We build our own tools for closing off live oil and gas lines, so that a section can be cut open without emptying the whole line.
We need a tetherless isolation plug tool for six-inch pipe: it travels inside, grips and seals on command, then comes home.

1. Pipe: NPS 6 schedule 40 steel, 168.3 mm outside, 154.1 mm bore, up to 157.5 mm within tolerance. Local narrowing leaves at least 151 mm. Yield strength is 290 MPa.
2. Bends have a centreline radius of 840 mm (5D). Our own cup pigs push the tool. If part of it snags, it must take 10 kN of pull along its length.
3. It must hold 100 bar from ahead while the pipe behind is open to air.
4. Two independent barriers are required, with a space between them that can be vented. Each must be provable at full pressure before we cut.
5. The pipe must not yield, and marks in its bore may be 0.1 mm deep at most.
6. No cable, hose or hole in the pipe wall. Commands go in, and pressure readings come out, through the steel.
7. Both barriers must be set within 10 minutes.
8. It must stay sealed for 30 days, also if its power fails.
9. It needs three separate ways to release, one of them without any battery. None may free a barrier that still has line pressure across it. For recovery we can close and refill the pipe behind, then raise the line ahead to 130 bar.
10. Overall length is at most 1.8 m, to suit our launchers. No section that a fitter lifts may exceed 25 kg.
11. The fluid is oil or gas at 0 to 50 °C.
12. We need six a year, at no more than 80,000 euros each for parts and labour, with any tooling written off in the first year.

# The design

**What 100 bar does in this bore**

On a 154.1 mm bore, 100 bar pushes with 10 N/mm² x 18,650 mm² = 186 kN. Each barrier must carry that alone, because each is proved alone. The other cases are 10 kN of pull along the tool, and 130 bar around any dry space during recovery.

**Three short bodies**

Two barriers on one rigid body would need guides about 470 mm apart. In an 840 mm bend, the middle of that body lies 840 - √(840² - 235²) = 34 mm off the pipe's centreline. A 140 mm seal has only 7 mm beside it, so the body jams. I therefore use two plug modules and a control pod, joined by links with a ball at each end.

One pod serves both plugs. A power unit for each would add about 650 mm, and 2.3 m doesn't fit the launcher. The train is 1,621 mm long. Polyurethane guide rings of 150 mm pass the 151 mm narrowing.

**Grip that tightens with the line**

Eight toothed slips climb a cone of 17.5 degrees. The high-pressure side pushes plug head, packer and cone toward the slips, so the line itself tightens the wedge.

The angle is a compromise. The cone carries the line's 186 kN and up to 47 kN of setting force that stays locked in. With friction of 0.1 on the cone, that gives 233 / tan(17.5° + 5.7°) = 544 kN of radial force. Spread over the slips' 83 mm, it puts about 147 MPa of hoop stress into the 7.1 mm pipe wall. Over only the 49 mm that lie on the cone it is 250 MPa. A 10 degree cone would raise the radial force to 830 kN and the second figure to about 380 MPa, above yield. A steeper cone asks more friction of the teeth, which already need about 0.5 if the oil is dumped, since line pressure on the piston then pulls the slips back with 28 kN.

A 17.5 degree taper locks only above a friction of 0.315. Bonded PTFE on the cone keeps it well below, so the slips let go. They rise from 130 to 158.4 mm in 45 mm of travel, which covers the largest bore.

**A packer that fills the gap**

The nitrile packer is 140 mm across when free, and fills the nominal bore after about 15 mm of squeeze. The largest bore takes 17.7 mm, and the stop is at 22 mm. Line thrust on its 12,000 mm² section gives 155 bar inside the rubber, more than the 100 bar it seals. Garter springs 12 mm thick close the gap beside the cone, which is 10.8 mm at worst.

**One cylinder does both jobs**

Oil on the rod side pulls the slips up the cone; once they bite, the same pull squeezes the packer. With a 60 mm bore, a 25 mm rod and 200 bar, the force is 20 x 2,337 = 47 kN. An electric screw could give this, but each plug would need its own motor, and release would need power.

Oil is locked in at 200 bar above a 100 bar line, so 300 bar remains when the pipe behind is bled. A 330 bar valve relieves it if it warms. At 330 bar the rod carries 77 kN, or 310 MPa at its 17.8 mm thread relief. Piston, body and flange are 420 stainless with a yield of 600 MPa.

Two nested springs push the piston back with about 780 N. Their room is open to the line, so they don't work against its pressure.

**Pump and oil store**

The pump gives 0.1 cm³ a turn and needs 20 x 100 / 2π = 0.32 N m at 200 bar. The 12 V gear motor is rated at 0.5 N m and 450 rpm, and its own bearings and the pump's carry their shafts. That moves a piston at 0.32 mm/s.

Both plugs at full stroke take 2 x 2,337 x 64 mm³ = 299 cm³. The accumulator in the pod's tail holds 314, with 3 mm of travel spare for warm oil. Line pressure acts behind its piston, so the pump works only against the difference.

**Staying set and letting go**

Check valves trap the oil without power, and line thrust should hold a loaded plug even if the oil is dumped. Release has three triggers:
- a command opens the release valve;
- a clock with its own battery opens the timed valve, which then stays open;
- 130 bar from the line ahead trips a spring-set valve through an arming valve that is open without power.

The controller shuts the arming valve when a surge is expected.

**Links and tubes**

Each ball swings 32 degrees. I estimate that the bend asks 28, including ring play. The ball studs carry 10 kN at 91 MPa in their 11.8 mm thread relief. A sliding joint behind each plug shortens by 5 mm and lengthens by 3, so settling plugs load the link only through a spring and a rubber buffer.

Setting a plug also draws the modules together by up to 64 mm. Straight tubes would buckle, so 3 mm titanium tubes coil round the links, three in front and six behind. A screw in a slot of each ball limits roll to 9 degrees each way, and with it the tubes' twist.

**A dry pod that signals can leave**

Between its rings the pod's axis lies 17 mm off centre in the bend. A straight 134 mm tube would reach 84 mm, against a wall at 77; a 102 mm waist reaches 68. Its 7 mm wall sees 13 x 51 / 7 = 95 MPa at 130 bar.

Signals use a coil at 12 Hz. The housing is 316 because it is non-magnetic: its skin depth at 12 Hz is about 125 mm, where a magnetic stainless steel would damp the signal within a few millimetres.

The manifold carries six solenoid valves and six pressure transmitters, all on its dry face. The transmitters read both pistons, the space between the plugs, the line ahead, the pump and the branch that the arming valve feeds. Wires run to one board beside the motor, where valves, transmitters and motor each have a plug with its own number of ways.

**Making six a year**

The cost aim rules out castings and dies. Most metal pieces are turned from bar, and eight slips come from one turned ring. Only the packer needs a mould. The manifold's channels are straight drillings with expanded plugs, which cost less equipment than printing it. It is titanium grade 2, at little over half the mass of 316.

**Build and service**

Gland, piston and springs go into each body, and a draw stud through the cap's hub cages the springs while the cap is screwed on. Packer, cone with slips, flange and sliding joint follow from behind. The pod is built up from its manifold, then the housing slides over. Links join the finished modules, and the tubes are connected, filled and bled. The nose comes off without opening the cylinder.

**Check against the brief**

1. Pipe: met for passage, 150 mm against 151; slips reach 158.4 mm. Grip in the largest bore is to be tested, since slips turned for the nominal bore bear there mainly on their middles.
2. Bend: to be tested, 28 of 32 degrees by estimate. Tubes: to be tested. Pull: to be tested; the weak spot is 1.2 mm of metal between the sliding joint's pin hole and its spring pocket, whose strength must be worked out first. Pushing by your cup pigs, which bear on the pod's tail cap: to be tested.
3. Holding 100 bar: to be tested; I estimate 400 kN of grip against 186.
4. Two barriers: missed. The layout has two, but the sensing line from ahead passes both packers; if its tube breaks, it weeps through a 0.3 mm restrictor. An oil-filled line with a floating piston at each plug, which seats if the tube breaks, must stop that; the piston's size and its place in each plug are still to be worked out. The release valves are common to both, so a leaking seat can relax the plug that has no pressure across it. Its transmitter shows this. Each cylinder must get its own 330 bar relief, and each of the three release valves its own lock valve, which lets oil reach it only when pressure is equal ahead of and behind the train. One that sticks then blocks only one way to release. Each relief must sit between its cylinder and the lock valves, and where they all fit among the manifold's drillings is still to be worked out. Proof at full pressure: to be tested. Bleeding the pipe behind loads the middle plug, and venting the space between the plugs then loads the front one.
5. Pipe stress: 250 MPa against 290 in the nominal bore by calculation, to be tested. Missed by the same sum in the largest bore, where thrust is higher and the wall only 5.4 mm: about 340 MPa over the 49 mm, though 200 if the load spreads over all 83. Bonded PTFE can slide at 0.05, which raises the force by tan 23.2° / tan 20.4° = 1.15: to 288 MPa in the nominal bore, which leaves no margin, and 391 in the largest. The slips must therefore bear on more than 391 x 49 / 290 = 66 mm of cone. The taper has 57 and can't go below 100 mm across, where its slots come close to the cylinder, so its large end must grow from 136 to over 100 + 2 x 66 x tan 17.5° = 142 mm. The slips' own taper of 49 mm must grow with it. How they keep room for their keys, and whether the cone passes the bend, are still to be worked out. Marks: 0.05 mm estimated, to be tested.
6. No tether: met; signal range to be tested.
7. Setting: met. The largest bore takes 61.5 mm of stroke, 192 s a plug, 6.4 minutes for both.
8. Thirty days: sleeping takes 0.3 mA x 720 h = 0.2 Ah of 10 Ah. Seal leakage and the clock's battery are to be tested. Staying sealed isn't shown: locked oil loses about 0.0007 x 1,400 N/mm² = 1 N/mm², or 10 bar, for each degree it cools. A drop of 30 degrees could take all 300 bar and relax the plug that has no pressure across it. Each cylinder must get a small spring-loaded oil store, whose size I have yet to work out.
9. Release: missed. Three triggers are provided, to be proved in a test spool, but without lock valves each can dump the oil of a plug that still has pressure across it, and line thrust alone must then hold that plug. Set at 130 bar itself, the overpressure trigger would have no margin for its tolerance. It and the latch it trips are therefore set midway, at (100 + 130) / 2 = 115 bar, within 10. A surge over 105 bar can then trip them too, if the arming valve is open. The line ahead must not be raised to 130 bar with the pipe behind open, as thrust would reach 242 kN. If it is, the lock valves must keep the oil in until the pressures are level. The same holds in recovery: once the latch has tripped, it stays open, and the line ahead must come back level with the refilled pipe behind before the plugs let go.
10. Length: met, 1,621 mm. Sections: about 20 kg a plug and 16 kg the pod, estimated, to be weighed; the train is about 60 kg. Once filled it stays in one piece, so each tool must get a cradle, not drawn yet, in which a hoist carries it to the launcher.
11. Temperature: accumulator play and spare travel allow for it in the pod, but not for the cooling of locked oil (point 8); seals to be tested in oil and gas.
12. Cost: not costed. Parts, labour and a sixth of the mould must be added up against 80,000 euros before release. Bar stock, one mould, one shared pod and the drilled manifold serve it; titanium works against it.

The model below doesn't have the floating pistons, the cylinders' own reliefs and oil stores, the lock valves or the larger cone with its slips yet. All five hold up its release.

design.py (build123d, millimetres) builds the pieces and their assembly, and ends with product, the parts list, where each made piece names the folder of its shop programs. Its other words: bodies: what moves as one, the first standing still; joins: how the copies of a body hold; joints: a tree, each at 0 in the pose drawn; stops: copies that meet at the end of a range; loops: pins that close a linkage; springs: their two ends; cables: drawn only; order: each copy with the way it comes from, and how far; show: about six seconds of the product at work; stands: false if it is held, hung or bolted down; mounted: what a wall, door or bench holds; yearly: how many are made in a year; spec: the ratings, loads, sizes and flows of such a product; drives: what moves each axis. Part 1 of 4:

FILE: design.py
"""Six-inch tetherless pipeline isolation plug: nose, two hydraulic plug modules, two ball links and a control pod."""

import math
from collections import namedtuple

from build123d import *


# Round pieces lie about their own z, which points to the tail; angles count from their +x.
# A section lists (diameter, z) or (diameter, z, chamfer) from the front, over the outside and back through the bore.
Arc = namedtuple("Arc", "d z radius")  # a section's point that is reached on an arc, convex if the radius is positive
Groove = namedtuple("Groove", "d z width")
Thread = namedtuple("Thread", "d pitch")
Tap = namedtuple("Tap", "thread depth drilled")
Post = namedtuple("Post", "hexagon length thread stud relief tap")
Channel = namedtuple("Channel", "mouth spot plug_seat insert seat depth")  # a stepped drilling: how deep its spot face and its mouth plug's and its insert's shoulders lie, and its end
Series = namedtuple("Series", "pitch length ends height")  # of connectors, mated; ends is the width beyond the first and last way together
Step = namedtuple("Step", "d lead_d start end")  # a reamed bore of a valve's cavity, the cone that leads into it, and their depths

M3, M4, M5, M6, M8, M10 = Thread(3, 0.5), Thread(4, 0.7), Thread(5, 0.8), Thread(6, 1), Thread(8, 1.25), Thread(10, 1.5)
M8F, M10F, M14F, M20F, M30F, M42F, M78F = Thread(8, 1), Thread(10, 1), Thread(14, 1.5), Thread(20, 1.5), Thread(30, 1.5), Thread(42, 1.5), Thread(78, 1.5)
CLEAR = {M3: 3.4, M4: 4.5, M5: 5.5, M6: 6.6}
FRONT, REAR = -1, 1
EDGE, BURR = 0.5, 0.3  # lead-in and edge break, and the break of holes, slits and bosses
FIT = 0.06  # clearance of pilots, taken off the shaft
PIN_GRIP = 0.03  # pins that nothing shuts in go into holes reamed so much under size
DRILL_POINT, JIG_POINT = 140, 118  # carbide drills, and the long HSS drills of the jig
PORT, PORT_SEAT_D, PORT_SEAT_L, PORT_SEAT_ANGLE = Tap(M8F, 10, 11.5), 9.1, 1.6, 12  # ISO 6149-1 M8 x 1 port with its O-ring's housing, for 3 mm tube
PORT_STUD_L, PORT_COLLAR_D, PORT_NECK, PORT_RING = 8.5, 11.8, Groove(6.4, -2, 2), (6.1, 1.6)  # ISO 6149-2 stud end
PASSAGE_D, CROSS_D, THROAT_D = 4, 3.5, 2.5
DOWEL_D, DOWEL_L, DOWEL_SLIP = 4, 12, 4.1

# Guide rings
PIPE_BORE, BITE = 154.1, 0.05  # NPS 6 schedule 40, which may be 157.5 at most, and how deep the teeth sink in under load
RING_D, RING_SEAT_D, RING_W, RING_BLEND = 150, 128, 12, 3
AXIS_Z = RING_D / 2

# Plug module: stations from the end cap's face
CAP_D, CAP_LIP = 134, 5
HEAD_D, HEAD_T = 137, 11
PACKER_D, PACKER_W, PACKER_BLEND = 140, 57, 1.5
CONE_D, CONE_LAND, CONE_L, CONE_ANGLE = 136, 11, 68, 17.5
SLIPS, SLIP_SHUT_D, SLIP_L, SLIP_Z = 8, 130, 83, 138
FLANGE_D, FLANGE_T = 134, 9.8
PAD_D, PAD_T, PAD_GAP, PAD_CORNER, PAD_BLEND = 146, 9, 12, 3, 2
CLAMP_D, CLAMP_T, CLAMP_NOTCH, CLAMP_NOTCH_R, CLAMP_CORNER = 137, 8, 16, 56, 4.5
HEAD_Z = CAP_LIP + RING_W
PACKER_Z = HEAD_Z + HEAD_T
CONE_Z = PACKER_Z + PACKER_W
FLANGE_Z = SLIP_Z + SLIP_L
PAD_Z = FLANGE_Z + FLANGE_T
SLEEVE_Z = PAD_Z + PAD_T + CLAMP_T
SLIP_STROKE, SQUEEZE = 45, 22  # the slips' travel, to a reach of 158.4, and the cone's; the flange meets the body at 64 in all
FILL = 15  # the squeeze at which the packer fills the nominal bore; the largest takes 17.7
SLOPE = math.tan(math.radians(CONE_ANGLE))
SLIP_D = PIPE_BORE + 2 * BITE
SET_RISE, SLIP_RISE = (SLIP_D - SLIP_SHUT_D) / 2, SLIP_STROKE * SLOPE  # to the nominal wall, and at most
GRIPPED = round(SET_RISE / SLOPE, 1)
SLIP_ANGLES = [k * 360 / SLIPS for k in range(SLIPS)]
PAD_ANGLES = [a + 180 / SLIPS for a in SLIP_ANGLES]

# End cap and nose
BOSS_D, BOSS_H, HUB_D, HUB_H = 88, 35, 42, 52
CAP_SCREW_R, CAP_SCREW_L, CAP_SINK_D, CAP_SINK = 53, 16, 10, 6.5
CAP_PORT_R = 33
RESTRICTOR_D = 0.3  # at the mouth of the far-side sensing line, so that a broken tube only weeps past the packers
GALLERY_ANGLES, VENT_ANGLES = [90, 135, 180, 225], [315, 0, 45]
CAP_DOWEL_ANGLE, CAP_DOWEL_DEPTH = 22.5, 6.5
SPRING_POCKET_D, SPRING_Z, CAP_PILOT_L = 55.5, -30, 8
VENT_W, VENT_DEPTH = 5, 2
GALLERY_SEAT_R, GALLERY_RING, GALLERY_SEAT_W, GALLERY_SEAT = 39.5, (7, 1.5), 2, 1.15  # two walls, since either side may be the higher, and 3 of land to the cylinder
CAP_STUD = Post(8, 13, M5, CAP_SCREW_L, Groove(3.9, -1.3, 1.3), Tap(M4, 7.5, 9))  # these hold the front cap, and the nose is screwed to them
NOSE_D, NOSE_L, NOSE_PIP_D, NOSE_PIP_L, NOSE_POINT_L = 132, 144, 12, 6, 3
NOSE_WAIST_D, NOSE_WAIST_Z, NOSE_BASE_RADIUS, NOSE_TIP_RADIUS = 120, -55, 250, 150
NOSE_SEAT, NOSE_SCREW_L, NOSE_ROOM, NOSE_HOLLOW_D, NOSE_HOLLOW, NOSE_VENT_D = 12.5, 12, 44, 24, 118, 5
NOSE_SPACER_D, NOSE_SPACER_BORE, NOSE_SPACER_RIM, NOSE_SPACER_LIP, NOSE_HOLE_D = 6, 4.3, 9.4, 1, 6.5
NOSE_LIP_Z, NOSE_MOUTH_L, NOSE_MOUTH_W = -58, 24, 9  # each pocket's mouth is opened back to where its lip is 1.2 thick
CAP_STUD_H = CAP_STUD.length - CAP_SINK

# Cylinder in the plug body
BORE_D, BORE_END, BORE_LEAD_D, BORE_LEAD = 60, 133, 62, 3
PACKER_SEAT_D, PACKER_SEAT_END, BODY_D, BODY_END, CONE_PLAY = 92, 90, 86, 157, 0.2
HEAD_TAP = Tap(M5, 6.8, 8.1)
GALLERY_R, GALLERY_D, GALLERY_MOUTH_D = 36.5, 6.5, 5
STANDPIPE_D, STANDPIPE_L, STANDPIPE_BORE_L, STANDPIPE_THROAT = 12, 93, 80, 3  # they bring the ports out behind the flange, where a spanner reaches the tube nuts
STANDPIPE_FLATS, STANDPIPE_FLAT_Z, STANDPIPE_FLAT_W = 10, 70, 8
FEED_R, FEED_ANGLES = 29, [270, 315]
GUIDE_ANGLES, GUIDE_D, GUIDE_L, GUIDE_GRIP, GUIDE_ROOM, BUSH_D, BUSH_L = [22.5, 202.5], 6, 90, 12, 79, 8, 10
RETAINER_D, RETAINER_T = 90, 1.6
RETAINER_GROOVE = Groove(84, CONE_Z + CONE_L, 1.7)
GLAND_NOSE_D, GLAND_Z, GLAND_RING = 38, 141, (34.5, 2)
GLAND_PIN_R, GLAND_PIN_D, GLAND_PIN_DEPTH = 17.5, 3, 3
# The room between each wiper and its seal is vented to the line through a screen, so that line pressure presses neither of them on
WIPER_VENT_D, WIPER_VENT_L, WIPER_VENT_ANGLES, WIPER_LAND = 2, 10, [90, 270], 3.8
GLAND_VENT_D, GLAND_VENT_ANGLE, GLAND_SCREEN_D, GLAND_SCREEN_L, GLAND_SCREEN_SEAT = 1.5, 90, 2.5, 4, 4.5
ROD_D, ROD_END, ROD_SEAL_H, WIPER_H = 25, 265, 5, 3
PISTON_Z, PISTON_PLAY, PISTON_POCKET_D, PISTON_POCKET, PISTON_STOP_D, PISTON_STOP, PISTON_SEAL_H = 104, 0.3, 43, 12, 46, 1, 7.3
# Through the cap's hub, a key holds the rod while its nut is turned, and a draw stud cages the springs while the cap goes on or off
PISTON_HEX, PISTON_HEX_DEPTH, PISTON_TAP = 12, 8, Tap(M10, 24, 27)
# Two springs of opposite hand, one in the other, give 780 N unset, against 440 N of friction and back pressure
RETURN_SPRING = dict(wire=5.5, outer=54.5, active_coils=8.5, free_length=179, fitted_length=PISTON_Z - SPRING_Z)
INNER_SPRING = dict(wire=4.5, outer=42, active_coils=13, free_length=205, fitted_length=PISTON_Z + PISTON_POCKET - SPRING_Z)
PACKER_BORE, PACKER_NIP = 90, 0.4  # the packer is stretched onto its seat and nipped at each face
GARTER_R, GARTER_D = 62, 12  # thicker than the 10.8 mm gap between the cone and the largest bore
GLAND_RING_ROOM, BACKUP_T = 2.7, 1.4  # a back-up ring on the side away from the oil shuts the gap behind the O-ring
GLAND_RING_GROOVE = Groove(34.8, BORE_END + 2, GLAND_RING_ROOM + BACKUP_T)
ROD_SEAL_GROOVE, WIPER_GROOVE = Groove(32, GLAND_Z + 1, 6), Groove(30, BODY_END - 5.2, 3.2)
BODY_RELIEF = Groove(M42F.d + 0.4, GLAND_Z, 3)
SCRAPER_GROOVE, WEAR_GROOVE, PISTON_SEAL_GROOVE = Groove(55, PISTON_Z + 2, 3.2), Groove(55, PISTON_Z + 9, 5.6), Groove(50, PISTON_Z + 17, 8)
ROD_RELIEF = Groove(17.8, SLEEVE_Z - 1, 3)

# Cone slots, slips and actuator flange
SLOT_W, SLOT_LIP, SLOT_HEAD_W, SLOT_DEPTH = 9, 2.5, 13, 5.2
GREASE_D, GREASE_Z, GREASE_ANGLE, GREASE_DEPTH = 5, 25, -22.5, 26
SLIP_CUT, SLIP_BORE, SLIP_PLAY, SLIP_WAY_D = 10, 103, 0.08, 14  # a ring that fits the nominal pipe is slit in eight; 49 of each slip lies on the cone
TOOTH_PITCH, TOOTH_DEPTH, TOOTH_RAMP, TOOTH_FACE, TEETH = 3, 0.9, 1.3, 0.3, 27  # sharp, with no land: at full bite they hold 400 kN
KEY_Z, KEY_SEAT_D, KEY_SINK, KEY_TAP = 11, 8.5, 1.5, Tap(M5, 7.5, 8.7)  # the seat takes the key's shear off its thread
KEY_NECK_D, KEY_HEAD_D, KEY_HEAD_T, KEY_PLAY, KEY_THREAD_L, KEY_SLIT = KEY_SEAT_D - FIT, 12.4, 2.2, 0.2, 6.3, (1.5, 1)
KEY_RELIEF = Groove(3.9, 0, 1.3)
STUD_R, STUD_D, STUD_L, STUD_THREAD_L, STUD_SLOT_W, STUD_TAP = 49.5, 6, 12, 9.5, 6.4, Tap(M5, 11.5, 14)  # 2.2 of end play, so that a cocked slip can't pinch the flange
FLANGE_HUB_D, FITTING_HOLE_D, PAD_SCREW_R, PAD_SCREW_L = 88, 13, 55.5, 25
PAD_SPACER_D, PAD_SPACER_BORE = 10, 6.4  # the screws clamp through these, not through the pads

# Sliding coupling: the link shortens on a spring and lengthens on a buffer as the set plugs move under load, so it takes none of the line's thrust
SLEEVE_D, SLEEVE_END = 38, 317
SLEEVE_HEX, SLEEVE_BASE, SLEEVE_STEM_D, SLEEVE_TAP, FLOAT, GIVE = 32, 6, 26, Tap(M20F, 19.5, 22), 5, 3
DRAW_FLOOR, DRAW_POCKET_D, DRAW_PIN_D, DRAW_PIN_L, DRAW_PIN_Z, DRAW_SLOT_W = 301.5, 34, 8, 36, 277.5, 8.2
LINK_SPRING = dict(wire=2.5, outer=32.5, active_coils=2, free_length=32, fitted_length=18.5)  # 85 N, against 40 N of drag on the pads
BUFFER_D, BUFFER_BORE, BUFFER_L, BUFFER_SEAT_D = 16, 6.5, 12, 16.3  # ISO 10069 elastomer spring
BUFFER_Z = DRAW_PIN_Z + DRAW_PIN_D / 2
SLEEVE_BASE_END = SLEEVE_Z + SLEEVE_BASE
DRAW_Z, DRAW_POCKET_Z = SLEEVE_BASE_END + FLOAT, SLEEVE_BASE_END + LINK_SPRING["fitted_length"]

# Ball links; socket stations count from the face that the nut seats on
BALL_D, BALL_AT, BALL_PLAY, SWING, LINK_L = 26, 30, 0.08, 32, 83  # a 5D bend asks for 28 degrees
NUT_D, NUT_L, LOCK_AT, LOCK_L, LOCK_ANGLES = 40, 40, 17.5, 6, [0, 90, 180, 270]  # the lock screws bear on the seat below its cup
SEAT_STUD_L, SEAT_THREAD_L, SEAT_L, SEAT_POCKET_D, SEAT_POCKET, SEAT_HEX, SEAT_HEX_DEPTH = 15, 10, 24, 12, 17, 8, 8
NECK_D, NECK_ANGLE, COLLAR_D, COLLAR_FLATS, COLLAR_END, BALL_STUD_L = 12, 25, 20, 16, 21, 40.5
ROLL_ANGLE, ROLL_SCREW_L, DOG_D, DOG_L, BALL_SLOT_W, BALL_SLOT_R = 135, 10, 4, 3, 8, 11  # a dog-point screw in a slot of the ball takes the roll off the tubes
ROLL = round(math.degrees(math.asin(BALL_SLOT_W / BALL_D) - math.asin(DOG_D / BALL_D)))
STEM_D, TOMMY_D, TOMMY_DEPTH = 28, 4, 4
# The rear stud has no shoulder: it is turned in the stem, half a turn at most, until the two modules are in clock, and a thin nut locks it there
STEM_NUT_KEY, STEM_NUT_H, STEM_NUT_GAP = 21, 7, 1  # ISO 4035
SEAT_RELIEF, NUT_RELIEF, BALL_RELIEF = Groove(17.8, -3, 3), Groove(M30F.d + 0.4, SEAT_THREAD_L, 2.5), Groove(11.8, COLLAR_END, 2.5)
STEM_L = LINK_L - 2 * COLLAR_END - STEM_NUT_H - STEM_NUT_GAP

# Control pod: stations from the manifold's face
POD_FLANGE_D, POD_LIP = 137, 7
POD_SCREWS, POD_SCREW_R, POD_SCREW_L, POD_SINK_D, POD_SINK = 10, 59, 20, 11, 6.5
JACK_ANGLES = [-18, 162]  # M5 jacking screws push manifold and tail out against their O-rings
POD_DOWEL_ANGLE, TAIL_DOWEL_L = 90, 24  # the tail is clocked before its sockets meet the tubes
HOUSING_D, HOUSING_FLANGE_D, HOUSING_FLANGE_T, HOUSING_END, HOUSING_FILLET = 102, 134, 10, 344, 3
HOUSING_BORE, HOUSING_LEAD_D, HOUSING_LEAD, SPIGOT_L, POD_RING = 88, 89.6, 2, 17, (83, 3)
TAIL_D, POD_END = 85, 478
HOUSING_Z = POD_LIP + RING_W
TAIL_FACE_Z, TAIL_Z = HOUSING_END - SPIGOT_L, HOUSING_END + RING_W + POD_LIP
POD_ANGLES = [k * 360 / POD_SCREWS for k in range(POD_SCREWS)]
MANIFOLD_GROOVES = [Groove(83.2, HOUSING_Z + z, 4) for z in (4, 10.5)]
TAIL_GROOVES = [Groove(83.2, HOUSING_END - 4 - z, 4) for z in (4, 10.5)]

DOME_D, DOME_TOP_D, DOME_H, DOME_RADIUS = 94, 78, 9, 14
PORT_R, PORT_BOSS_D, PORT_BOSS_H, POD_HUB_D, POD_HUB_H = 31, 14, 19, 36, 27
POD_HUB_TAP = Tap(M20F, 20.5, 23.5)
BLOCK_D, BLOCK_END, INNER_R = 84, 81, 14
TANK_LEVEL, PUMP_LEVEL, LINE_LEVEL, RELEASE_LEVEL = 67.5, 54, 47.5, 41  # tiers of cross drillings
RISER_OVER, RISER_MEET, RELIEF_THROAT_D = 2.5, 29, 3  # a riser passes its last tier by so much; long ones are drilled from both faces
BREATHER_D, BREATHER_ANGLE, BREATHER_Z, BREATHER_SPOT_D, BREATHER_SPOT = 3, 270, 39.5, 4, 3  # from a spot face in the dry room to its relief valve
# Valve cavities: an O-ring in the mouth seals toward the dry room, and one on the stem in each reamed step parts port from port
VALVE_TAP, VALVE_SEAT_D = Tap(M10F, 10, 16), 11.1  # ISO 6149-1 M10 x 1 port; its tap drill goes on past the side port
VALVE_STUD_L, VALVE_COLLAR_D, VALVE_COLLAR_H, VALVE_NECK, VALVE_RING = 9.5, 13.8, 1.6, Groove(8.4, -2, 2), (8.1, 1.6)  # ISO 6149-2 stud end
VALVE_STEPS, LATCH_STEPS = [Step(7, 8.8, VALVE_TAP.drilled, 23)], [Step(8, 8.8, VALVE_TAP.drilled, 29.5), Step(7, 7.8, 29.5, 36.5)]
LEAD_ANGLE, LAND_L, WAIST_D = 30, 6, 5.5
STEM_RING, LATCH_RING, STEM_GROOVE_AT, STEM_GROOVE_W, STEM_GROOVE_DEPTH = (4.5, 1.5), (5.5, 1.5), 4.7, 2.1, 1.2  # squeezed by 20 %
VALVE_D, VALVE_H, VALVE_KEY, SENSOR_D, SENSOR_H = 11.5, 32, 12, 11, 30
RELIEF_L, CHECK_L, FEED_CHECK_L, PLUG_L, INSERT_GRIP, PLUG_SEAT, SLANT_SEAT, TIMED_SEAT = 9, 7, 8, 4, 0.024, 5, 6.5, 21  # each insert is expanded against a shoulder
SPOT_D, SPOT_DEPTH = 8, 4  # a drilling along a chord starts on a spot face, and its plug lies where the wall is 2.7 or more
# Stations as (radius, angle): the outer ones lie behind the ten port bosses
SET_1, ANNULUS, ANNULUS_VENT, SET_2, FAR_SIDE, PUMP_IN, TIMED, RELEASE, TRIGGER, LATCH = [(PORT_R, a) for a in POD_ANGLES]
PUMP_GAUGE, SELECTOR, ARMING, UNLOADER, TRIGGER_GAUGE = [(INNER_R, a) for a in POD_ANGLES[::2]]
TANK, SURGE = (0, 0), (20, RELEASE[1])
SOLENOIDS = [RELEASE, ARMING, TIMED, UNLOADER, SELECTOR, ANNULUS_VENT]  # these and the transmitters stand in the order of their sockets' ways
TRANSMITTERS = [SET_1, PUMP_GAUGE, TRIGGER_GAUGE, SET_2, FAR_SIDE, ANNULUS]
VALVES = [ANNULUS_VENT, SELECTOR, UNLOADER, RELEASE, TIMED, ARMING, TRIGGER]  # with two ports; the first four are normally shut
TUBE_PORTS = [ANNULUS, SET_2, FAR_SIDE, PUMP_IN, TIMED, SET_1]  # the boss ahead of PUMP_IN takes plug two's timed-release line
# Cross drillings as (level, first station met, last station, what is pressed in, and how far past the first station its shoulder lies)
# A "check" valve passes from the first station to the last, and a "feed" valve, which is longer, the other way
DRILLINGS = [
    (TANK_LEVEL, TIMED, TANK, None, 0),  # timed-release and unloading valves drain
    (TANK_LEVEL, RELEASE, TANK, None, 0),  # the release valve and the cylinders' relief valve drain
    (TANK_LEVEL, LATCH, TANK, "check", 15.5),  # the latching valve drains
    (TANK_LEVEL, SET_2, SELECTOR, "feed", 13),  # the selector feeds plug two
    (TANK_LEVEL, ANNULUS, ANNULUS_VENT, None, 0),
    (TANK_LEVEL, FAR_SIDE, ARMING, None, 0),  # the line ahead of the train, whose pressure tightens the slips, reaches the arming valve
    (TANK_LEVEL, TRIGGER, TRIGGER_GAUGE, None, 0),  # the armed branch reaches the trigger
    (PUMP_LEVEL, PUMP_IN, TANK, "screen", 15.5),  # pump gallery, under the 200 bar relief valve
    (PUMP_LEVEL, SET_1, TANK, "feed", 12),  # the pump feeds plug one
    (PUMP_LEVEL, ANNULUS_VENT, TANK, "plug", 10.5),  # pump to selector
    (PUMP_LEVEL, TIMED, TANK, "plug", 10.5),  # pump to unloading valve
    (PUMP_LEVEL, TRIGGER, LATCH, None, 0),  # the open trigger passes the whole line pressure to the latch's pilot
    (LINE_LEVEL, FAR_SIDE, TANK, "plug", 10.5),  # arming valve to armed branch
    (LINE_LEVEL, TRIGGER, TANK, "check", 12),  # the pilot drains into the armed branch, so seepage can't lift it over line pressure
    (LINE_LEVEL, ANNULUS_VENT, ANNULUS, "check", 13),  # the pod's side of the line refills a vented annulus, without power
    (RELEASE_LEVEL, SET_1, TANK, "check", 15.5),  # plug one drains to the release gallery
    (RELEASE_LEVEL, SET_2, TANK, "check", 15.5),  # plug two likewise
    (RELEASE_LEVEL, RELEASE, TANK, None, 0),
    (RELEASE_LEVEL, LATCH, TANK, None, 0),
    (RELEASE_LEVEL, PUMP_IN, TIMED, "check", 13),  # plug two's timed-release line reaches the timed valve
]

# Accumulator in the tail: 74 x 73 holds 314 cm3 and two plugs take 299 at most; there is room for 13 more of warm oil
ACCU_D, ACCU_Z, ACCU_STROKE, ACCU_SPARE = 74, 351, 73, 3
ACCU_CROWN, ACCU_POCKET_D, ACCU_PLAY, ACCU_RING = 12, 56, 0.5, (68, 3)  # the play lets acetal swell by 50 K; the ring is squeezed by 11 %, so that the spring moves it
CAGE_TAP = Tap(M6, 7.5, 9)  # a screw through the cap's middle port cages the spring while the cap goes on or off
TAIL_CAP_T, TAIL_CAP_POCKET, TAIL_CAP_BOSS_D, TAIL_VENT_R, TAIL_VENTS = 10, 6, 46, 15, [0, 90, 180, 270]
TAIL_PIN_D, TAIL_PIN_DEPTH, TAIL_PINS = 6, 5, [45, 225]
TAIL_CAP_Z = POD_END - TAIL_CAP_T
ACCU_PISTON_Z, ACCU_PISTON_END = ACCU_Z + ACCU_STROKE, TAIL_CAP_Z - ACCU_SPARE
ACCU_GROOVE, TAIL_RELIEF = Groove(68.7, ACCU_PISTON_Z + 3, 4), Groove(M78F.d + 0.4, TAIL_CAP_Z, 3)
ACCU_WIPER_GROOVE = Groove(69, ACCU_PISTON_END - 5.2, 3.2)
ACCU_SPRING = dict(wire=3.2, outer=54, active_coils=5, free_length=148, fitted_length=TAIL_CAP_Z + TAIL_CAP_POCKET - ACCU_PISTON_Z - ACCU_CROWN)

# Chassis, power unit and electrics; +x is the board's side
PLATE_D, PLATE_T, FRAME_Z, REAR_PLATE_Z = 87, 8, 200, 305
DECK_X, DECK_W, DECK_CORNER = 20, 50, 3.5
POST_R, POST_ANGLES, POST_HEX, POST_STUD, POST_TAP, POST_RELIEF = 37.5, [52, 162, 198, 308], 7, 8, Tap(M4, 9.5, 11.5), Groove(3, -1.2, 1.2)
BELL_D, BELL_BORE, BELL_L, BELL_FILLET, ACCESS_D = 46, 34, 26, 5.5, 5
PUMP_D, PUMP_L, PUMP_FLANGE_T, PUMP_SCREW_R, PUMP_SHAFT_L, OUTLET_Z, INLET_Z, PUMP_TAP = 28, 50, 6, 20, 13, 134, 146, Tap(M3, 7.5, 9)
PUMP_FLAT, PUMP_OUTLET_ANGLE, LINE_ANGLE, LINE_R, LINE_GUIDE_D, LEAD_HOLE_D, LEAD_SLOT_W = 1.5, 180, 107, 34.5, 3.4, 5, 2.5
ANCHOR_L, ANCHOR_KEY, STAB, FUNNEL_D = 12, 8, 6, 8  # the accumulator's two lines are anchored in the drive frame, and plug into the tail as it goes on
BANJO_H, BANJO_OUTLET_Z, BANJO_OUTLET_R = 16, 8, 8  # the tank line's joint stands among the valves, so a key tightens it from above
MOTOR_D, GEARBOX_L, MOTOR_L, MOTOR_BOSS_D, MOTOR_SCREW_R, MOTOR_SHAFT_L, TERMINAL_Y, TERMINAL_H = 32, 33, 101, 20, 13, 20, 10, 5
DRIVE_ANGLES = [45, 135, 225, 315]
SHAFT_D, SHAFT_FLAT, COUPLING_D, COUPLING_L, COUPLING_SCREWS = 6, 2.5, 18, 20, [4.5, 15.5]
CELL_D, CELL_R, CELL_ANGLE, PACK_L, PACK_PLAY, PACK_POCKET, CUSHION_D, CUSHION_T = 26.4, 30, 26.5, 101, 0.4, 3, 16, 3  # IEC R14 (C) cells, 26.2 x 50, in their sleeve
PACK_WAY_W, PACK_WAY_R = 16, 40
CLOCK_CELL_D, CLOCK_CELL_L, CLOCK_AT, CLOCK_EAR_D, CLOCK_BORE, CLOCK_DEPTH = 10.3, 28.5, (28.5, -81), 18.5, 10.5, 22
ANTENNA_X, ANTENNA_LEAD_X, CORE_D, CORE_HOLE_D, CORE_GRIP = -28, -39, 8, 8.2, 4
BOBBIN_D, BOBBIN_HUB_D, BOBBIN_BORE, BOBBIN_CHEEK, WINDING_D = 18, 11.5, 8.5, 3, 17
BOARD_L, BOARD_W, BOARD_T, BOARD_Z, BOARD_SPACER, BOARD_SCREW_Y, BOARD_HOLE_D, BOARD_TAP = 134, 48, 1.6, 180, 3, 16.5, 3.2, Tap(M3, 6.5, 7.5)
# Places on the board; sockets that the same lead could reach differ in their ways, unless they do the same job
VALVE_SOCKET, SENSOR_SOCKET, VALVE_WAYS, SENSOR_WAYS = (3.5, 10.5), (3.5, -10.5), 12, 13  # JST GH
CLOCK_SOCKET, ANTENNA_SOCKET = (15, 8), (90, -7.5)  # JST XH
MOTOR_SOCKET, PACK_SOCKETS, MOTOR_WAYS, PACK_WAYS = (108, 0), [(108, -11), (108, 11)], 3, 2  # JST VH; the motor's middle way is empty
GH, XH, VH = Series(1.25, 6, 4.5, 4.3), Series(2.5, 5.8, 4.9, 9.8), Series(3.96, 18, 3.9, 9.4)
VH_OVERHANG, VH_HOLE_D = 7, 1.7
GROMMET_BORE, GROMMET_RIM, GROMMET_SLIT = 3.6, 7, 5  # the slit in degrees
PUMP_Z = FRAME_Z - BELL_L
MOTOR_Z = FRAME_Z + PLATE_T
MOTOR_SEAT_D = MOTOR_D + 0.4
COUPLING_Z = PUMP_Z + 3.5
BOARD_X = DECK_X + BOARD_SPACER
BOARD_HOLES = [(z + PLATE_T / 2 - BOARD_Z, y) for z in (FRAME_Z, REAR_PLATE_Z) for y in (-BOARD_SCREW_Y, BOARD_SCREW_Y)]
POWER_WIRE_D, SIGNAL_WIRE_D, BEND = 1.6, 1, 3.3  # bends in diameters
FRONT_LOOM_Z, REAR_LOOM_Z, CLOCK_LOOM_Z, LOOM_X = 116.5, 320, 160, 40

# Hydraulic lines of Ti-3Al-2.5V, 3 x 0.5: coiled round each link, and wound 10 shorter than they sit, so that they follow its bend and the piston's stroke
FITTING_L, TUBE_D, COIL_RADII, COIL_START, COIL_LEAD, COIL_STEP = 17, 3, [28.5, 31], 292, 14, 60
FRONT_TURNS, FRONT_SWINGS = [3, 3, 4], [14, 7, 0]
REAR_TURNS, REAR_PITCH, REAR_PHASES = 3, 48, [15, 105, 135, 225, 255, 345]  # laid in three pairs; three turns each keep them under 520 MPa in a 5D bend
TEST_CAP_D, TEST_POINT_L = 13, 17  # the capped coupling through which the release gallery is bled

# The train
FRONT_CLOCK, MIDDLE_CLOCK, POD_CLOCK = 13, 7.5, -14
FRONT_Y = 0
MIDDLE_Y = FRONT_Y + SLEEVE_END + 2 * BALL_AT + LINK_L + HUB_H
POD_Y = MIDDLE_Y + SLEEVE_END + 2 * BALL_AT + LINK_L + POD_HUB_H


def sin(degrees):
    return math.sin(math.radians(degrees))


def cos(degrees):
    return math.cos(math.radians(degrees))


def polar(radius, angle, z=0):
    return Vector(radius * cos(angle), radius * sin(angle), z)


def facing(point, way):
    """A place whose z is the face's outward direction."""
    return Location(Plane(point, z_dir=way))


def on_circle(radius, angles, z, side):
    """Places on a face that looks to the front or the rear."""
    return [Location(polar(radius, a, z)) * Rot(0, 0, a) * Rot(90 - 90 * side, 0, 0) for a in angles]


def on_rim(radius, angles, z):
    """Places on a cylinder, looking outward."""
    return [Location(Plane(polar(radius, a, z), x_dir=(0, 0, 1), z_dir=polar(1, a))) for a in angles]


def stations(which, z, side):
    return [on_circle(radius, [angle], z, side)[0] for radius, angle in which]


def chamfered(section):
    """The section with each chamfer drawn out as two points."""
    points = []
    for before, here, after in zip(section[-1:] + section[:-1], section, section[1:] + section[:1]):
        if len(here) == 2 or isinstance(here, Arc):
            points.append(here)
            continue
        d, z, size = here
        for other in (before, after):
            way = Vector((other[0] - d) / 2, other[1] - z).normalized() * size
            points.append((d + 2 * way.X, z + way.Y))
    return points


def half_section(section):
    points = chamfered(section)
    with BuildSketch(Plane.XZ) as sketch:
        with BuildLine():
            for a, b in zip(points[-1:] + points[:-1], points):
                if isinstance(b, Arc):
                    RadiusArc((a[0] / 2, a[1]), (b.d / 2, b.z), -b.radius)
                else:
                    Line((a[0] / 2, a[1]), (b[0] / 2, b[1]))
        make_face()
    return sketch.sketch


def band(inner, outer, z0, z1):
    return [(inner, z0), (outer, z0), (outer, z1), (inner, z1)]


def groove_section(groove, from_d):
    return half_section(band(*sorted((groove.d, from_d)), groove.z, groove.z + groove.width))


def core_d(thread):
    return round(thread.d - thread.pitch + 0.001, 1)


def point_l(d, point=DRILL_POINT):
    return d / 2 / math.tan(math.radians(point / 2))


class Drilled(BasePartObject):
    """A hole down -z from each place; depth is that of the full diameter."""

    def __init__(self, d, depth, flat=False, above=0, point=DRILL_POINT):
        tool = Solid.make_cylinder(d / 2, depth + above, Plane.XY.offset(-depth))
        if not flat:
            tool = tool.fuse(Solid.make_cone(0, d / 2, point_l(d, point), Plane.XY.offset(-depth - point_l(d, point))))
        super().__init__(tool, mode=Mode.SUBTRACT)


def countersunk(d, edge=BURR):
    """Breaks the mouth of a hole of diameter d."""
    Cone(0, d / 2 + edge, d / 2 + edge, align=(Align.CENTER, Align.CENTER, Align.MAX), mode=Mode.SUBTRACT)


def tapped(tap, above=0):
    Drilled(core_d(tap.thread), tap.drilled, above=above)
    Drilled(tap.thread.d, tap.depth, flat=True, above=above)


def housing_section(thread, mouth_d):
    """ISO 6149-1: from the thread up to the port's face."""
    throat_d = mouth_d - 2 * PORT_SEAT_L * math.tan(math.radians(PORT_SEAT_ANGLE))
    return [(thread.d, -PORT_SEAT_L - (throat_d - thread.d) / 2), (throat_d, -PORT_SEAT_L), (mouth_d, 0)]


PORT_SEAT, VALVE_SEAT = housing_section(M8F, PORT_SEAT_D), housing_section(M10F, VALVE_SEAT_D)


class PortSeat(BasePartObject):
    """The O-ring's housing in a port's mouth, down -z from each place."""

    def __init__(self, seat=PORT_SEAT):
        lower, upper = [Solid.make_cone(d0 / 2, d1 / 2, z1 - z0, Plane.XY.offset(z0)) for (d0, z0), (d1, z1) in zip(seat, seat[1:])]
        super().__init__(lower.fuse(upper), mode=Mode.SUBTRACT)


def ported():
    tapped(PORT)
    PortSeat()


def lead_l(d):
    """From a lead-in's diameter d down to the apex of its cone."""
    return point_l(d, 2 * LEAD_ANGLE)


def valve_cavity(steps):
    tapped(VALVE_TAP)
    PortSeat(VALVE_SEAT)
    for step in steps:
        Drilled(step.d, step.end)
        with Locations((0, 0, -step.start)):
            Cone(0, step.lead_d / 2, lead_l(step.lead_d), align=(Align.CENTER, Align.CENTER, Align.MAX), mode=Mode.SUBTRACT)


def turned(section):
    """A plain round piece."""
    with BuildPart() as piece:
        revolve(half_section(section), Axis.Z)
    return piece.part


# ---- Plug module

RING_SECTION = [(RING_SEAT_D + 0.2, 0, EDGE), (RING_D - 2 * RING_BLEND, 0), Arc(RING_D, RING_BLEND, RING_BLEND), (RING_D, RING_W - RING_BLEND),
                Arc(RING_D - 2 * RING_BLEND, RING_W, RING_BLEND), (RING_SEAT_D + 0.2, RING_W, EDGE)]


def make_guide_ring():
    return turned(RING_SECTION)


NOSE_SECTION = [(0, -NOSE_L), (NOSE_PIP_D, NOSE_POINT_L - NOSE_L), (NOSE_PIP_D, NOSE_PIP_L - NOSE_L), Arc(NOSE_WAIST_D, NOSE_WAIST_Z, NOSE_TIP_RADIUS),
                Arc(NOSE_D, 0, NOSE_BASE_RADIUS), (BOSS_D + 0.6, 0, 2), (BOSS_D + 0.6, -NOSE_ROOM), (NOSE_HOLLOW_D, -NOSE_HOLLOW), (0, -NOSE_HOLLOW)]
NOSE_POCKETS = on_circle(CAP_SCREW_R, SLIP_ANGLES, -NOSE_SEAT, FRONT)
NOSE_MOUTHS = on_rim(CAP_SCREW_R, SLIP_ANGLES, NOSE_LIP_Z - NOSE_MOUTH_L / 2)
NOSE_CLEARANCES = on_circle(CAP_SCREW_R, SLIP_ANGLES, 0, REAR)
NOSE_VENT = on_rim(NOSE_D / 2, [PAD_ANGLES[4]], -(BOSS_H + NOSE_ROOM) / 2)


def make_nose():
    with BuildPart() as nose:
        revolve(half_section(NOSE_SECTION), Axis.Z)
        with Locations(*NOSE_POCKETS):
            Drilled(CAP_SINK_D, NOSE_SPACER_LIP, flat=True, above=NOSE_L)
            Drilled(NOSE_HOLE_D, NOSE_SEAT)
        with BuildSketch(*NOSE_MOUTHS):
            Ellipse(NOSE_MOUTH_L / 2, NOSE_MOUTH_W / 2)
        extrude(amount=CAP_SINK_D, mode=Mode.SUBTRACT)
        with Locations(*NOSE_CLEARANCES):  # room for the cap studs
            Drilled(CAP_SINK_D, CAP_STUD_H + EDGE, flat=True)
        with Locations(*NOSE_VENT):  # lets line pressure reach the far-side sensing port
            Drilled(NOSE_VENT_D, (NOSE_D - BOSS_D) / 2 + 1)
    return nose.part


CAP_SECTION = [(M20F.d, -HUB_H, EDGE), (HUB_D, -HUB_H, 1.5), (HUB_D, -BOSS_H), (BOSS_D, -BOSS_H, 1.5), (BOSS_D, 0), (CAP_D, 0, 1), (CAP_D, CAP_LIP, EDGE),
               (RING_SEAT_D, CAP_LIP), (RING_SEAT_D, HEAD_Z, 1), (BORE_D - FIT, HEAD_Z), (BORE_D - FIT, HEAD_Z + CAP_PILOT_L, EDGE),
               (SPRING_POCKET_D, HEAD_Z + CAP_PILOT_L, EDGE), (SPRING_POCKET_D, SPRING_Z), (M20F.d, SPRING_Z)]
CAP_SCREWS = on_circle(CAP_SCREW_R, SLIP_ANGLES, 0, FRONT)
CAP_PORTS = on_circle(CAP_PORT_R, GALLERY_ANGLES + VENT_ANGLES, -BOSS_H, FRONT)
CAP_PASSAGE = Vector(GALLERY_SEAT_R - CAP_PORT_R, 0, HEAD_Z + BOSS_H - PORT.drilled)
CAP_PASSAGES = [facing(polar(GALLERY_SEAT_R, a, HEAD_Z), CAP_PASSAGE.rotate(Axis.Z, a)) for a in GALLERY_ANGLES + VENT_ANGLES]
CAP_SEATS = on_circle(GALLERY_SEAT_R, GALLERY_ANGLES, HEAD_Z, REAR)
CAP_DOWEL = on_circle(CAP_SCREW_R, [CAP_DOWEL_ANGLE], HEAD_Z, REAR)


def make_end_cap():
    with BuildPart() as cap:
        revolve(half_section(CAP_SECTION), Axis.Z)
        with Locations(*CAP_SCREWS):
            Drilled(CAP_SINK_D, CAP_SINK, flat=True)
            Drilled(CLEAR[M5], HEAD_Z)
        with Locations(*CAP_PORTS):
            ported()
        with Locations(*CAP_PASSAGES):
            Drilled(PASSAGE_D, CAP_PASSAGE.length + 1, above=1)
        with BuildSketch(*CAP_SEATS):
            Circle(GALLERY_RING[0] / 2 + GALLERY_SEAT_W)
            Circle(GALLERY_RING[0] / 2, mode=Mode.SUBTRACT)
        extrude(amount=-GALLERY_SEAT, mode=Mode.SUBTRACT)
        with BuildSketch(Plane.XY.offset(HEAD_Z - VENT_DEPTH)):  # channels from the vents into the spring room
            for angle in VENT_ANGLES:
                SlotCenterPoint(polar(GALLERY_SEAT_R / 2, angle), polar(GALLERY_SEAT_R, angle), VENT_W)
        extrude(amount=VENT_DEPTH + CAP_PILOT_L, mode=Mode.SUBTRACT)
        with Locations(*CAP_DOWEL):
            Drilled(DOWEL_SLIP, DOWEL_L - CAP_DOWEL_DEPTH + 1.5)
    return cap.part


BODY_SECTION = [(BORE_LEAD_D, HEAD_Z), (HEAD_D, HEAD_Z, EDGE), (HEAD_D, PACKER_Z, EDGE), (PACKER_SEAT_D, PACKER_Z), (PACKER_SEAT_D, PACKER_SEAT_END, 1),
                (BODY_D, PACKER_SEAT_END), (BODY_D, BODY_END, EDGE), (M42F.d, BODY_END, EDGE), (M42F.d, GLAND_Z), (GLAND_NOSE_D, GLAND_Z, 0.8),
                (GLAND_NOSE_D, BORE_END), (BORE_D, BORE_END), (BORE_D, HEAD_Z + BORE_LEAD)]
HEAD_SCREWS = on_circle(CAP_SCREW_R, SLIP_ANGLES, HEAD_Z, FRONT)
HEAD_DOWEL = on_circle(CAP_SCREW_R, [CAP_DOWEL_ANGLE], HEAD_Z, FRONT)
GALLERY_PORTS = on_circle(GALLERY_R, GALLERY_ANGLES, BODY_END, REAR)
FEED_PORTS = on_circle(FEED_R, FEED_ANGLES, BODY_END, REAR)
GUIDE_HOLES = on_circle(GALLERY_R, GUIDE_ANGLES, BODY_END, REAR)
GALLERY_SLANT = Vector(GALLERY_SEAT_R - GALLERY_R, 0, HEAD_Z - BODY_END + GUIDE_ROOM)
GALLERY_MOUTHS = [facing(polar(GALLERY_SEAT_R, a, HEAD_Z), GALLERY_SLANT.rotate(Axis.Z, a)) for a in GALLERY_ANGLES]


def make_plug_body():
    with BuildPart() as body:
        revolve(half_section(BODY_SECTION), Axis.Z)
        revolve(groove_section(RETAINER_GROOVE, BODY_D), Axis.Z, mode=Mode.SUBTRACT)
        revolve(groove_section(BODY_RELIEF, GLAND_NOSE_D), Axis.Z, mode=Mode.SUBTRACT)
        with Locations(*HEAD_SCREWS):
            tapped(HEAD_TAP)
        with Locations(*HEAD_DOWEL):
            Drilled(DOWEL_D, CAP_DOWEL_DEPTH + 1)
        with Locations(*GALLERY_PORTS):  # the other plug's lines and the sensing lines pass through the wall
            ported()
            Drilled(GALLERY_D, GUIDE_ROOM)
        with Locations(*GALLERY_MOUTHS):
            Drilled(GALLERY_MOUTH_D, GALLERY_SLANT.length + EDGE, above=1)
        with Locations(*FEED_PORTS):  # set and timed-release ports, on the rod side of the piston
            ported()
            Drilled(PASSAGE_D, BODY_END - BORE_END + 1)
        with Locations(*GUIDE_HOLES):
            Drilled(BUSH_D, BUSH_L + 1)
            Drilled(GALLERY_D, GUIDE_ROOM)
    return body.part


STANDPIPE_SECTION = [(STANDPIPE_THROAT, -PORT_STUD_L), (M8F.d, -PORT_STUD_L, EDGE), (M8F.d, 0), (STANDPIPE_D, 0, 0.2), (STANDPIPE_D, STANDPIPE_L, 0.2), (STANDPIPE_THROAT, STANDPIPE_L)]


def make_standpipe():
    with BuildPart() as pipe:
        revolve(half_section(STANDPIPE_SECTION), Axis.Z)
        revolve(groove_section(PORT_NECK, M8F.d), Axis.Z, mode=Mode.SUBTRACT)
        with Locations((0, 0, STANDPIPE_L)):
            ported()
            Drilled(core_d(M8F), STANDPIPE_BORE_L)
        with BuildSketch(Plane.XY.offset(STANDPIPE_FLAT_Z)):  # spanner flats
            Rectangle(2 * STANDPIPE_D, 2 * STANDPIPE_D)
            Rectangle(2 * STANDPIPE_D, STANDPIPE_FLATS, mode=Mode.SUBTRACT)
        extrude(amount=STANDPIPE_FLAT_W, mode=Mode.SUBTRACT)
    return pipe.part


GLAND_SECTION = [(ROD_D + FIT, BORE_END, EDGE), (GLAND_NOSE_D - FIT, BORE_END, 0.8), (GLAND_NOSE_D - FIT, GLAND_Z), (M42F.d, GLAND_Z, 1),
                 (M42F.d, BODY_END, 1), (ROD_D + FIT, BODY_END, EDGE)]
GLAND_PINS = on_circle(GLAND_PIN_R, [0, 180], BODY_END, REAR)
GLAND_VENT_Z = WIPER_GROOVE.z - WIPER_LAND / 2
GLAND_VENT, GLAND_SCREEN = on_rim(M42F.d / 2, [GLAND_VENT_ANGLE], GLAND_VENT_Z)[0], on_circle(GLAND_PIN_R, [GLAND_VENT_ANGLE], BODY_END, REAR)[0]


def make_gland():
    with BuildPart() as gland:
        revolve(half_section(GLAND_SECTION), Axis.Z)
        revolve(groove_section(GLAND_RING_GROOVE, GLAND_NOSE_D), Axis.Z, mode=Mode.SUBTRACT)
        revolve(groove_section(ROD_SEAL_GROOVE, ROD_D), Axis.Z, mode=Mode.SUBTRACT)
        revolve(groove_section(WIPER_GROOVE, ROD_D), Axis.Z, mode=Mode.SUBTRACT)
        with Locations(*GLAND_PINS):  # for a pin spanner
            Drilled(GLAND_PIN_D, GLAND_PIN_DEPTH)
        with Locations(GLAND_VENT):
            Drilled(GLAND_VENT_D, WIPER_VENT_L)
        with Locations(GLAND_SCREEN):
            Drilled(GLAND_SCREEN_D, GLAND_SCREEN_SEAT)
            Drilled(GLAND_VENT_D, BODY_END - GLAND_VENT_Z)
    return gland.part


PISTON_SECTION = [(0, PISTON_Z + PISTON_POCKET), (PISTON_POCKET_D, PISTON_Z + PISTON_POCKET), (PISTON_POCKET_D, PISTON_Z, EDGE), (BORE_D - PISTON_PLAY, PISTON_Z, EDGE),
                  (BORE_D - PISTON_PLAY, BORE_END - PISTON_STOP, EDGE), (PISTON_STOP_D, BORE_END - PISTON_STOP), (PISTON_STOP_D, BORE_END), (ROD_D, BORE_END),
                  (ROD_D, FLANGE_Z - 2), (ROD_D - 1.4, FLANGE_Z), (M20F.d - FIT, FLANGE_Z), (M20F.d - FIT, ROD_END, 1.2), (0, ROD_END)]
PISTON_VENTS = on_rim(BORE_D / 2, WIPER_VENT_ANGLES, WEAR_GROOVE.z - WIPER_LAND / 2)


def make_piston():
    with BuildPart() as piston:
        revolve(half_section(PISTON_SECTION), Axis.Z)
        for groove in (SCRAPER_GROOVE, WEAR_GROOVE, PISTON_SEAL_GROOVE):
            revolve(groove_section(groove, BORE_D), Axis.Z, mode=Mode.SUBTRACT)
        revolve(groove_section(ROD_RELIEF, M20F.d), Axis.Z, mode=Mode.SUBTRACT)
        with BuildSketch(Plane.XY.offset(PISTON_Z + PISTON_POCKET)):
            RegularPolygon(PISTON_HEX / 2, 6, major_radius=False)
        extrude(amount=PISTON_HEX_DEPTH, mode=Mode.SUBTRACT)
        with Locations(facing((0, 0, PISTON_Z + PISTON_POCKET), (0, 0, FRONT))):
            Drilled(PISTON_HEX, PISTON_HEX_DEPTH + 2)
            tapped(PISTON_TAP)
        with Locations(*PISTON_VENTS):  # from behind the scraper into the spring room
            Drilled(WIPER_VENT_D, WIPER_VENT_L)
    return piston.part


def make_coil_spring(spring):
    return turned(band(spring["outer"] - 2 * spring["wire"], spring["outer"], 0, spring["fitted_length"]))


def make_return_spring():
    return make_coil_spring(RETURN_SPRING)


def make_inner_spring():
    return make_coil_spring(INNER_SPRING)


def make_garter_spring():
    """Anti-extrusion ring, lying on z = 0: its inner coil closes the gaps of the outer one, and it has no void for the packer to flow into."""
    with BuildPart() as garter:
        with Locations((0, 0, GARTER_D / 2)):
            Torus(GARTER_R, GARTER_D / 2)
    return garter.part

PACKER_SECTION = [(PACKER_BORE, -PACKER_NIP, 2), (PACKER_D - 2 * PACKER_BLEND, -PACKER_NIP), Arc(PACKER_D, PACKER_BLEND - PACKER_NIP, PACKER_BLEND),
                  (PACKER_D, PACKER_W + PACKER_NIP - PACKER_BLEND), Arc(PACKER_D - 2 * PACKER_BLEND, PACKER_W + PACKER_NIP, PACKER_BLEND), (PACKER_BORE, PACKER_W + PACKER_NIP, 2)]
GARTERS = [Location(), Pos(0, 0, PACKER_W) * Rot(180, 0, 0)]


def make_packer():
    with BuildPart() as packer:
        revolve(half_section(PACKER_SECTION), Axis.Z)
        with BuildSketch(Plane.XZ):  # seats of the garter springs
            with Locations((GARTER_R, 0), (GARTER_R, PACKER_W)):
                SlotOverall(2 * GARTER_D, GARTER_D, rotation=90)
        revolve(axis=Axis.Z, mode=Mode.SUBTRACT)
    return packer.part


def cone_r(z):
    """The cone's radius at z from its large end."""
    return CONE_D / 2 - (z - CONE_LAND) * SLOPE


def on_cone(radius, angle, z):
    """A place on the taper: z is its normal, x points up the slope."""
    return Rot(0, 0, angle) * Pos(radius, 0, z) * Rot(0, 90 - CONE_ANGLE, 0)


CONE_STEP = PACKER_SEAT_END + SQUEEZE - CONE_Z  # meets the body's step at full squeeze
CONE_SECTION = [(PACKER_SEAT_D + CONE_PLAY, 0, EDGE), (CONE_D, 0, EDGE), (CONE_D, CONE_LAND), (2 * cone_r(CONE_L), CONE_L, EDGE), (BODY_D + CONE_PLAY, CONE_L, 0.3),
                (BODY_D + CONE_PLAY, CONE_STEP, EDGE), (PACKER_SEAT_D + CONE_PLAY, CONE_STEP)]
KEY_SET_Z = SLIP_Z - SLIP_STROKE + KEY_Z - CONE_Z
SLOT_ENDS = [on_cone(cone_r(KEY_SET_Z), a, KEY_SET_Z) * Pos((KEY_NECK_D - SLOT_W) / 2, 0, 0) for a in SLIP_ANGLES]  # the key stops here at full rise
SLOT_L = (CONE_L - KEY_SET_Z) / cos(CONE_ANGLE) + SLOT_W
GREASE_HOLE = Location(polar(cone_r(GREASE_Z), GREASE_ANGLE, GREASE_Z), SLOT_ENDS[0].orientation)  # drilled in the first slot's setting


def make_cone():
    with BuildPart() as cone:
        revolve(half_section(CONE_SECTION), Axis.Z)
        for width, top, bottom in ((SLOT_W, 1, SLOT_DEPTH), (SLOT_HEAD_W, -SLOT_LIP, SLOT_DEPTH)):
            with BuildSketch(*[Plane(end).offset(top) for end in SLOT_ENDS]):
                SlotCenterPoint((-SLOT_L / 2, 0), (0, 0), width)
            extrude(amount=-top - bottom, mode=Mode.SUBTRACT)
        with BuildSketch(*[Plane(end).offset(-EDGE) for end in SLOT_ENDS]):  # the slots' edges are broken
            SlotCenterPoint((-SLOT_L / 2, 0), (0, 0), SLOT_W)
        extrude(amount=2 * EDGE, taper=-45, mode=Mode.SUBTRACT)
        with Locations(GREASE_HOLE):
            Drilled(GREASE_D, GREASE_DEPTH, flat=True, above=2)
    return cone.part


SLIP_MOUTH, TOOTH_ROOT_D = 2 * (cone_r(SLIP_Z - CONE_Z) + SET_RISE + SLIP_PLAY), SLIP_D - 2 * TOOTH_DEPTH
TOOTH_Z = (SLIP_L - (TEETH - 1) * TOOTH_PITCH - TOOTH_RAMP - TOOTH_FACE) / 2
TOOTH = [(TOOTH_ROOT_D, 0), (SLIP_D, TOOTH_RAMP), (TOOTH_ROOT_D, TOOTH_RAMP + TOOTH_FACE)]  # the steep face looks to the low-pressure side
SLIP_SECTION = [(SLIP_MOUTH, 0, BURR), (TOOTH_ROOT_D, 0, BURR), *[(d, TOOTH_Z + k * TOOTH_PITCH + z) for k in range(TEETH) for d, z in TOOTH],
                (TOOTH_ROOT_D, SLIP_L, EDGE), (SLIP_BORE, SLIP_L, EDGE), (SLIP_BORE, (SLIP_MOUTH - SLIP_BORE) / 2 / SLOPE)]
KEY_SEAT = on_cone(SLIP_MOUTH / 2 - KEY_Z * SLOPE, 0, KEY_Z) * Pos(0, 0, KEY_SINK)
STUD_SEAT, SLIP_WAY_R = Pos(STUD_R + SET_RISE, 0, SLIP_L), GALLERY_R + SET_RISE


def make_slip():
    """Drawn as set in the nominal pipe, about its axis."""
    with BuildPart() as slip:
        revolve(half_section(SLIP_SECTION), Axis.Z)
        with BuildSketch():
            apex = Vector(SLIP_CUT / 2 / sin(180 / SLIPS), 0)
            Polygon(apex, apex + polar(SLIP_D, -180 / SLIPS), apex + polar(SLIP_D, 180 / SLIPS), align=None)
        extrude(amount=SLIP_L, mode=Mode.INTERSECT)
        with BuildSketch(*[Plane(place) for place in on_rim(0, [-180 / SLIPS, 180 / SLIPS], 0)]):  # the slits' edges are broken on both faces; the teeth stay sharp
            with Locations((0, 0), (SLIP_L, 0)):
                RegularPolygon(SLIP_CUT / 2 + BURR, 4)
        extrude(amount=SLIP_D, mode=Mode.SUBTRACT)
        with Locations(KEY_SEAT * Rot(180, 0, 0)):
            Drilled(KEY_SEAT_D, 0, flat=True, above=2 * KEY_SINK)
            tapped(KEY_TAP)
        with Locations(STUD_SEAT):
            tapped(STUD_TAP)
        with Locations((SLIP_WAY_R, 0, SLIP_L)):  # room for a standpipe when the slips are shut
            Drilled(SLIP_WAY_D, SLIP_L, flat=True)
    return slip.part


KEY_NECK_L = KEY_SINK + SLOT_LIP + KEY_PLAY
KEY_SECTION = [(0, -KEY_NECK_L - KEY_HEAD_T), (KEY_HEAD_D, -KEY_NECK_L - KEY_HEAD_T, 0.3), (KEY_HEAD_D, -KEY_NECK_L, 0.3), (KEY_NECK_D, -KEY_NECK_L),
               (KEY_NECK_D, 0, 0.3), (M5.d, 0), (M5.d, KEY_THREAD_L, 0.6), (0, KEY_THREAD_L)]


def make_slip_key():
    with BuildPart() as key:
        revolve(half_section(KEY_SECTION), Axis.Z)
        revolve(groove_section(KEY_RELIEF, M5.d), Axis.Z, mode=Mode.SUBTRACT)
        with BuildSketch(Plane.XY.offset(-KEY_NECK_L - KEY_HEAD_T)):  # screwdriver slot
            Rectangle(2 * KEY_HEAD_D, KEY_SLIT[0])
        extrude(amount=KEY_SLIT[1], mode=Mode.SUBTRACT)
    return key.part


FLANGE_SECTION = [(M20F.d, FLANGE_Z, EDGE), (FLANGE_D, FLANGE_Z, EDGE), (FLANGE_D, PAD_Z, EDGE), (FLANGE_HUB_D, PAD_Z), (FLANGE_HUB_D, SLEEVE_Z, 1), (M20F.d, SLEEVE_Z, EDGE)]
FITTING_HOLES = on_circle(GALLERY_R, GALLERY_ANGLES, FLANGE_Z, FRONT) + on_circle(FEED_R, FEED_ANGLES, FLANGE_Z, FRONT)
GUIDE_SEATS = on_circle(GALLERY_R, GUIDE_ANGLES, FLANGE_Z, FRONT)
PAD_TAPS = on_circle(PAD_SCREW_R, PAD_ANGLES, FLANGE_Z, FRONT)
STUD_SLOT_R = STUD_R + (STUD_SLOT_W - STUD_D) / 2


def make_actuator_flange():
    with BuildPart() as flange:
        revolve(half_section(FLANGE_SECTION), Axis.Z)
        with BuildSketch(Plane.XY.offset(FLANGE_Z)):  # the slips' studs ride in these
            with PolarLocations(0, SLIPS):
                SlotCenterPoint((FLANGE_D / 2, 0), (STUD_SLOT_R, 0), STUD_SLOT_W)
        extrude(amount=FLANGE_T, mode=Mode.SUBTRACT)
        with Locations(*FITTING_HOLES):
            Drilled(FITTING_HOLE_D, SLEEVE_Z - FLANGE_Z)
        with Locations(*GUIDE_SEATS):
            Drilled(GUIDE_D - PIN_GRIP, GUIDE_GRIP + 1)
        with Locations(*PAD_TAPS):
            Drilled(M6.d, FLANGE_T, flat=True)
    return flange.part


def pad_outline():
    with BuildSketch() as plan:
        Circle(PAD_D / 2)
        Circle(FLANGE_HUB_D / 2 + 0.2, mode=Mode.SUBTRACT)
        apex = Vector(PAD_GAP / 2 / sin(180 / SLIPS), 0)
        Polygon(apex, apex + polar(PAD_D, -180 / SLIPS), apex + polar(PAD_D, 180 / SLIPS), align=None, mode=Mode.INTERSECT)
        fillet(plan.vertices().filter_by(lambda v: abs(v.Y) > PAD_GAP / 2), PAD_CORNER)
    return plan.sketch


def make_guide_pad():
    outline = pad_outline()
    with BuildPart() as pad:
        extrude(outline, PAD_T)
        fillet(pad.edges().filter_by(Axis.Z, reverse=True), PAD_BLEND)
        with Locations((PAD_SCREW_R, 0, PAD_T)):
            Drilled(PAD_SPACER_D, PAD_T, flat=True)
    return pad.part


CLAMP_SECTION = [(FLANGE_HUB_D + 0.2, 0, EDGE), (CLAMP_D, 0, EDGE), (CLAMP_D, CLAMP_T, 1), (FLANGE_HUB_D + 0.2, CLAMP_T, EDGE)]
CLAMP_SCREWS = on_circle(PAD_SCREW_R, PAD_ANGLES, CLAMP_T, REAR)
COUNTERSINK_D = 2.24 * M6.d  # ISO 10642


def make_pad_clamp():
    with BuildPart() as clamp:
        revolve(half_section(CLAMP_SECTION), Axis.Z)
        with BuildSketch():
            with PolarLocations(CLAMP_NOTCH_R + CLAMP_NOTCH, SLIPS):
                RectangleRounded(2 * CLAMP_NOTCH, CLAMP_NOTCH, CLAMP_CORNER)
        extrude(amount=CLAMP_T, mode=Mode.SUBTRACT)
        with Locations(*CLAMP_SCREWS):
            CounterSinkHole(CLEAR[M6] / 2, COUNTERSINK_D / 2, counter_sink_angle=90)
    return clamp.part


SLEEVE_STEM_END = DRAW_FLOOR - FLOAT
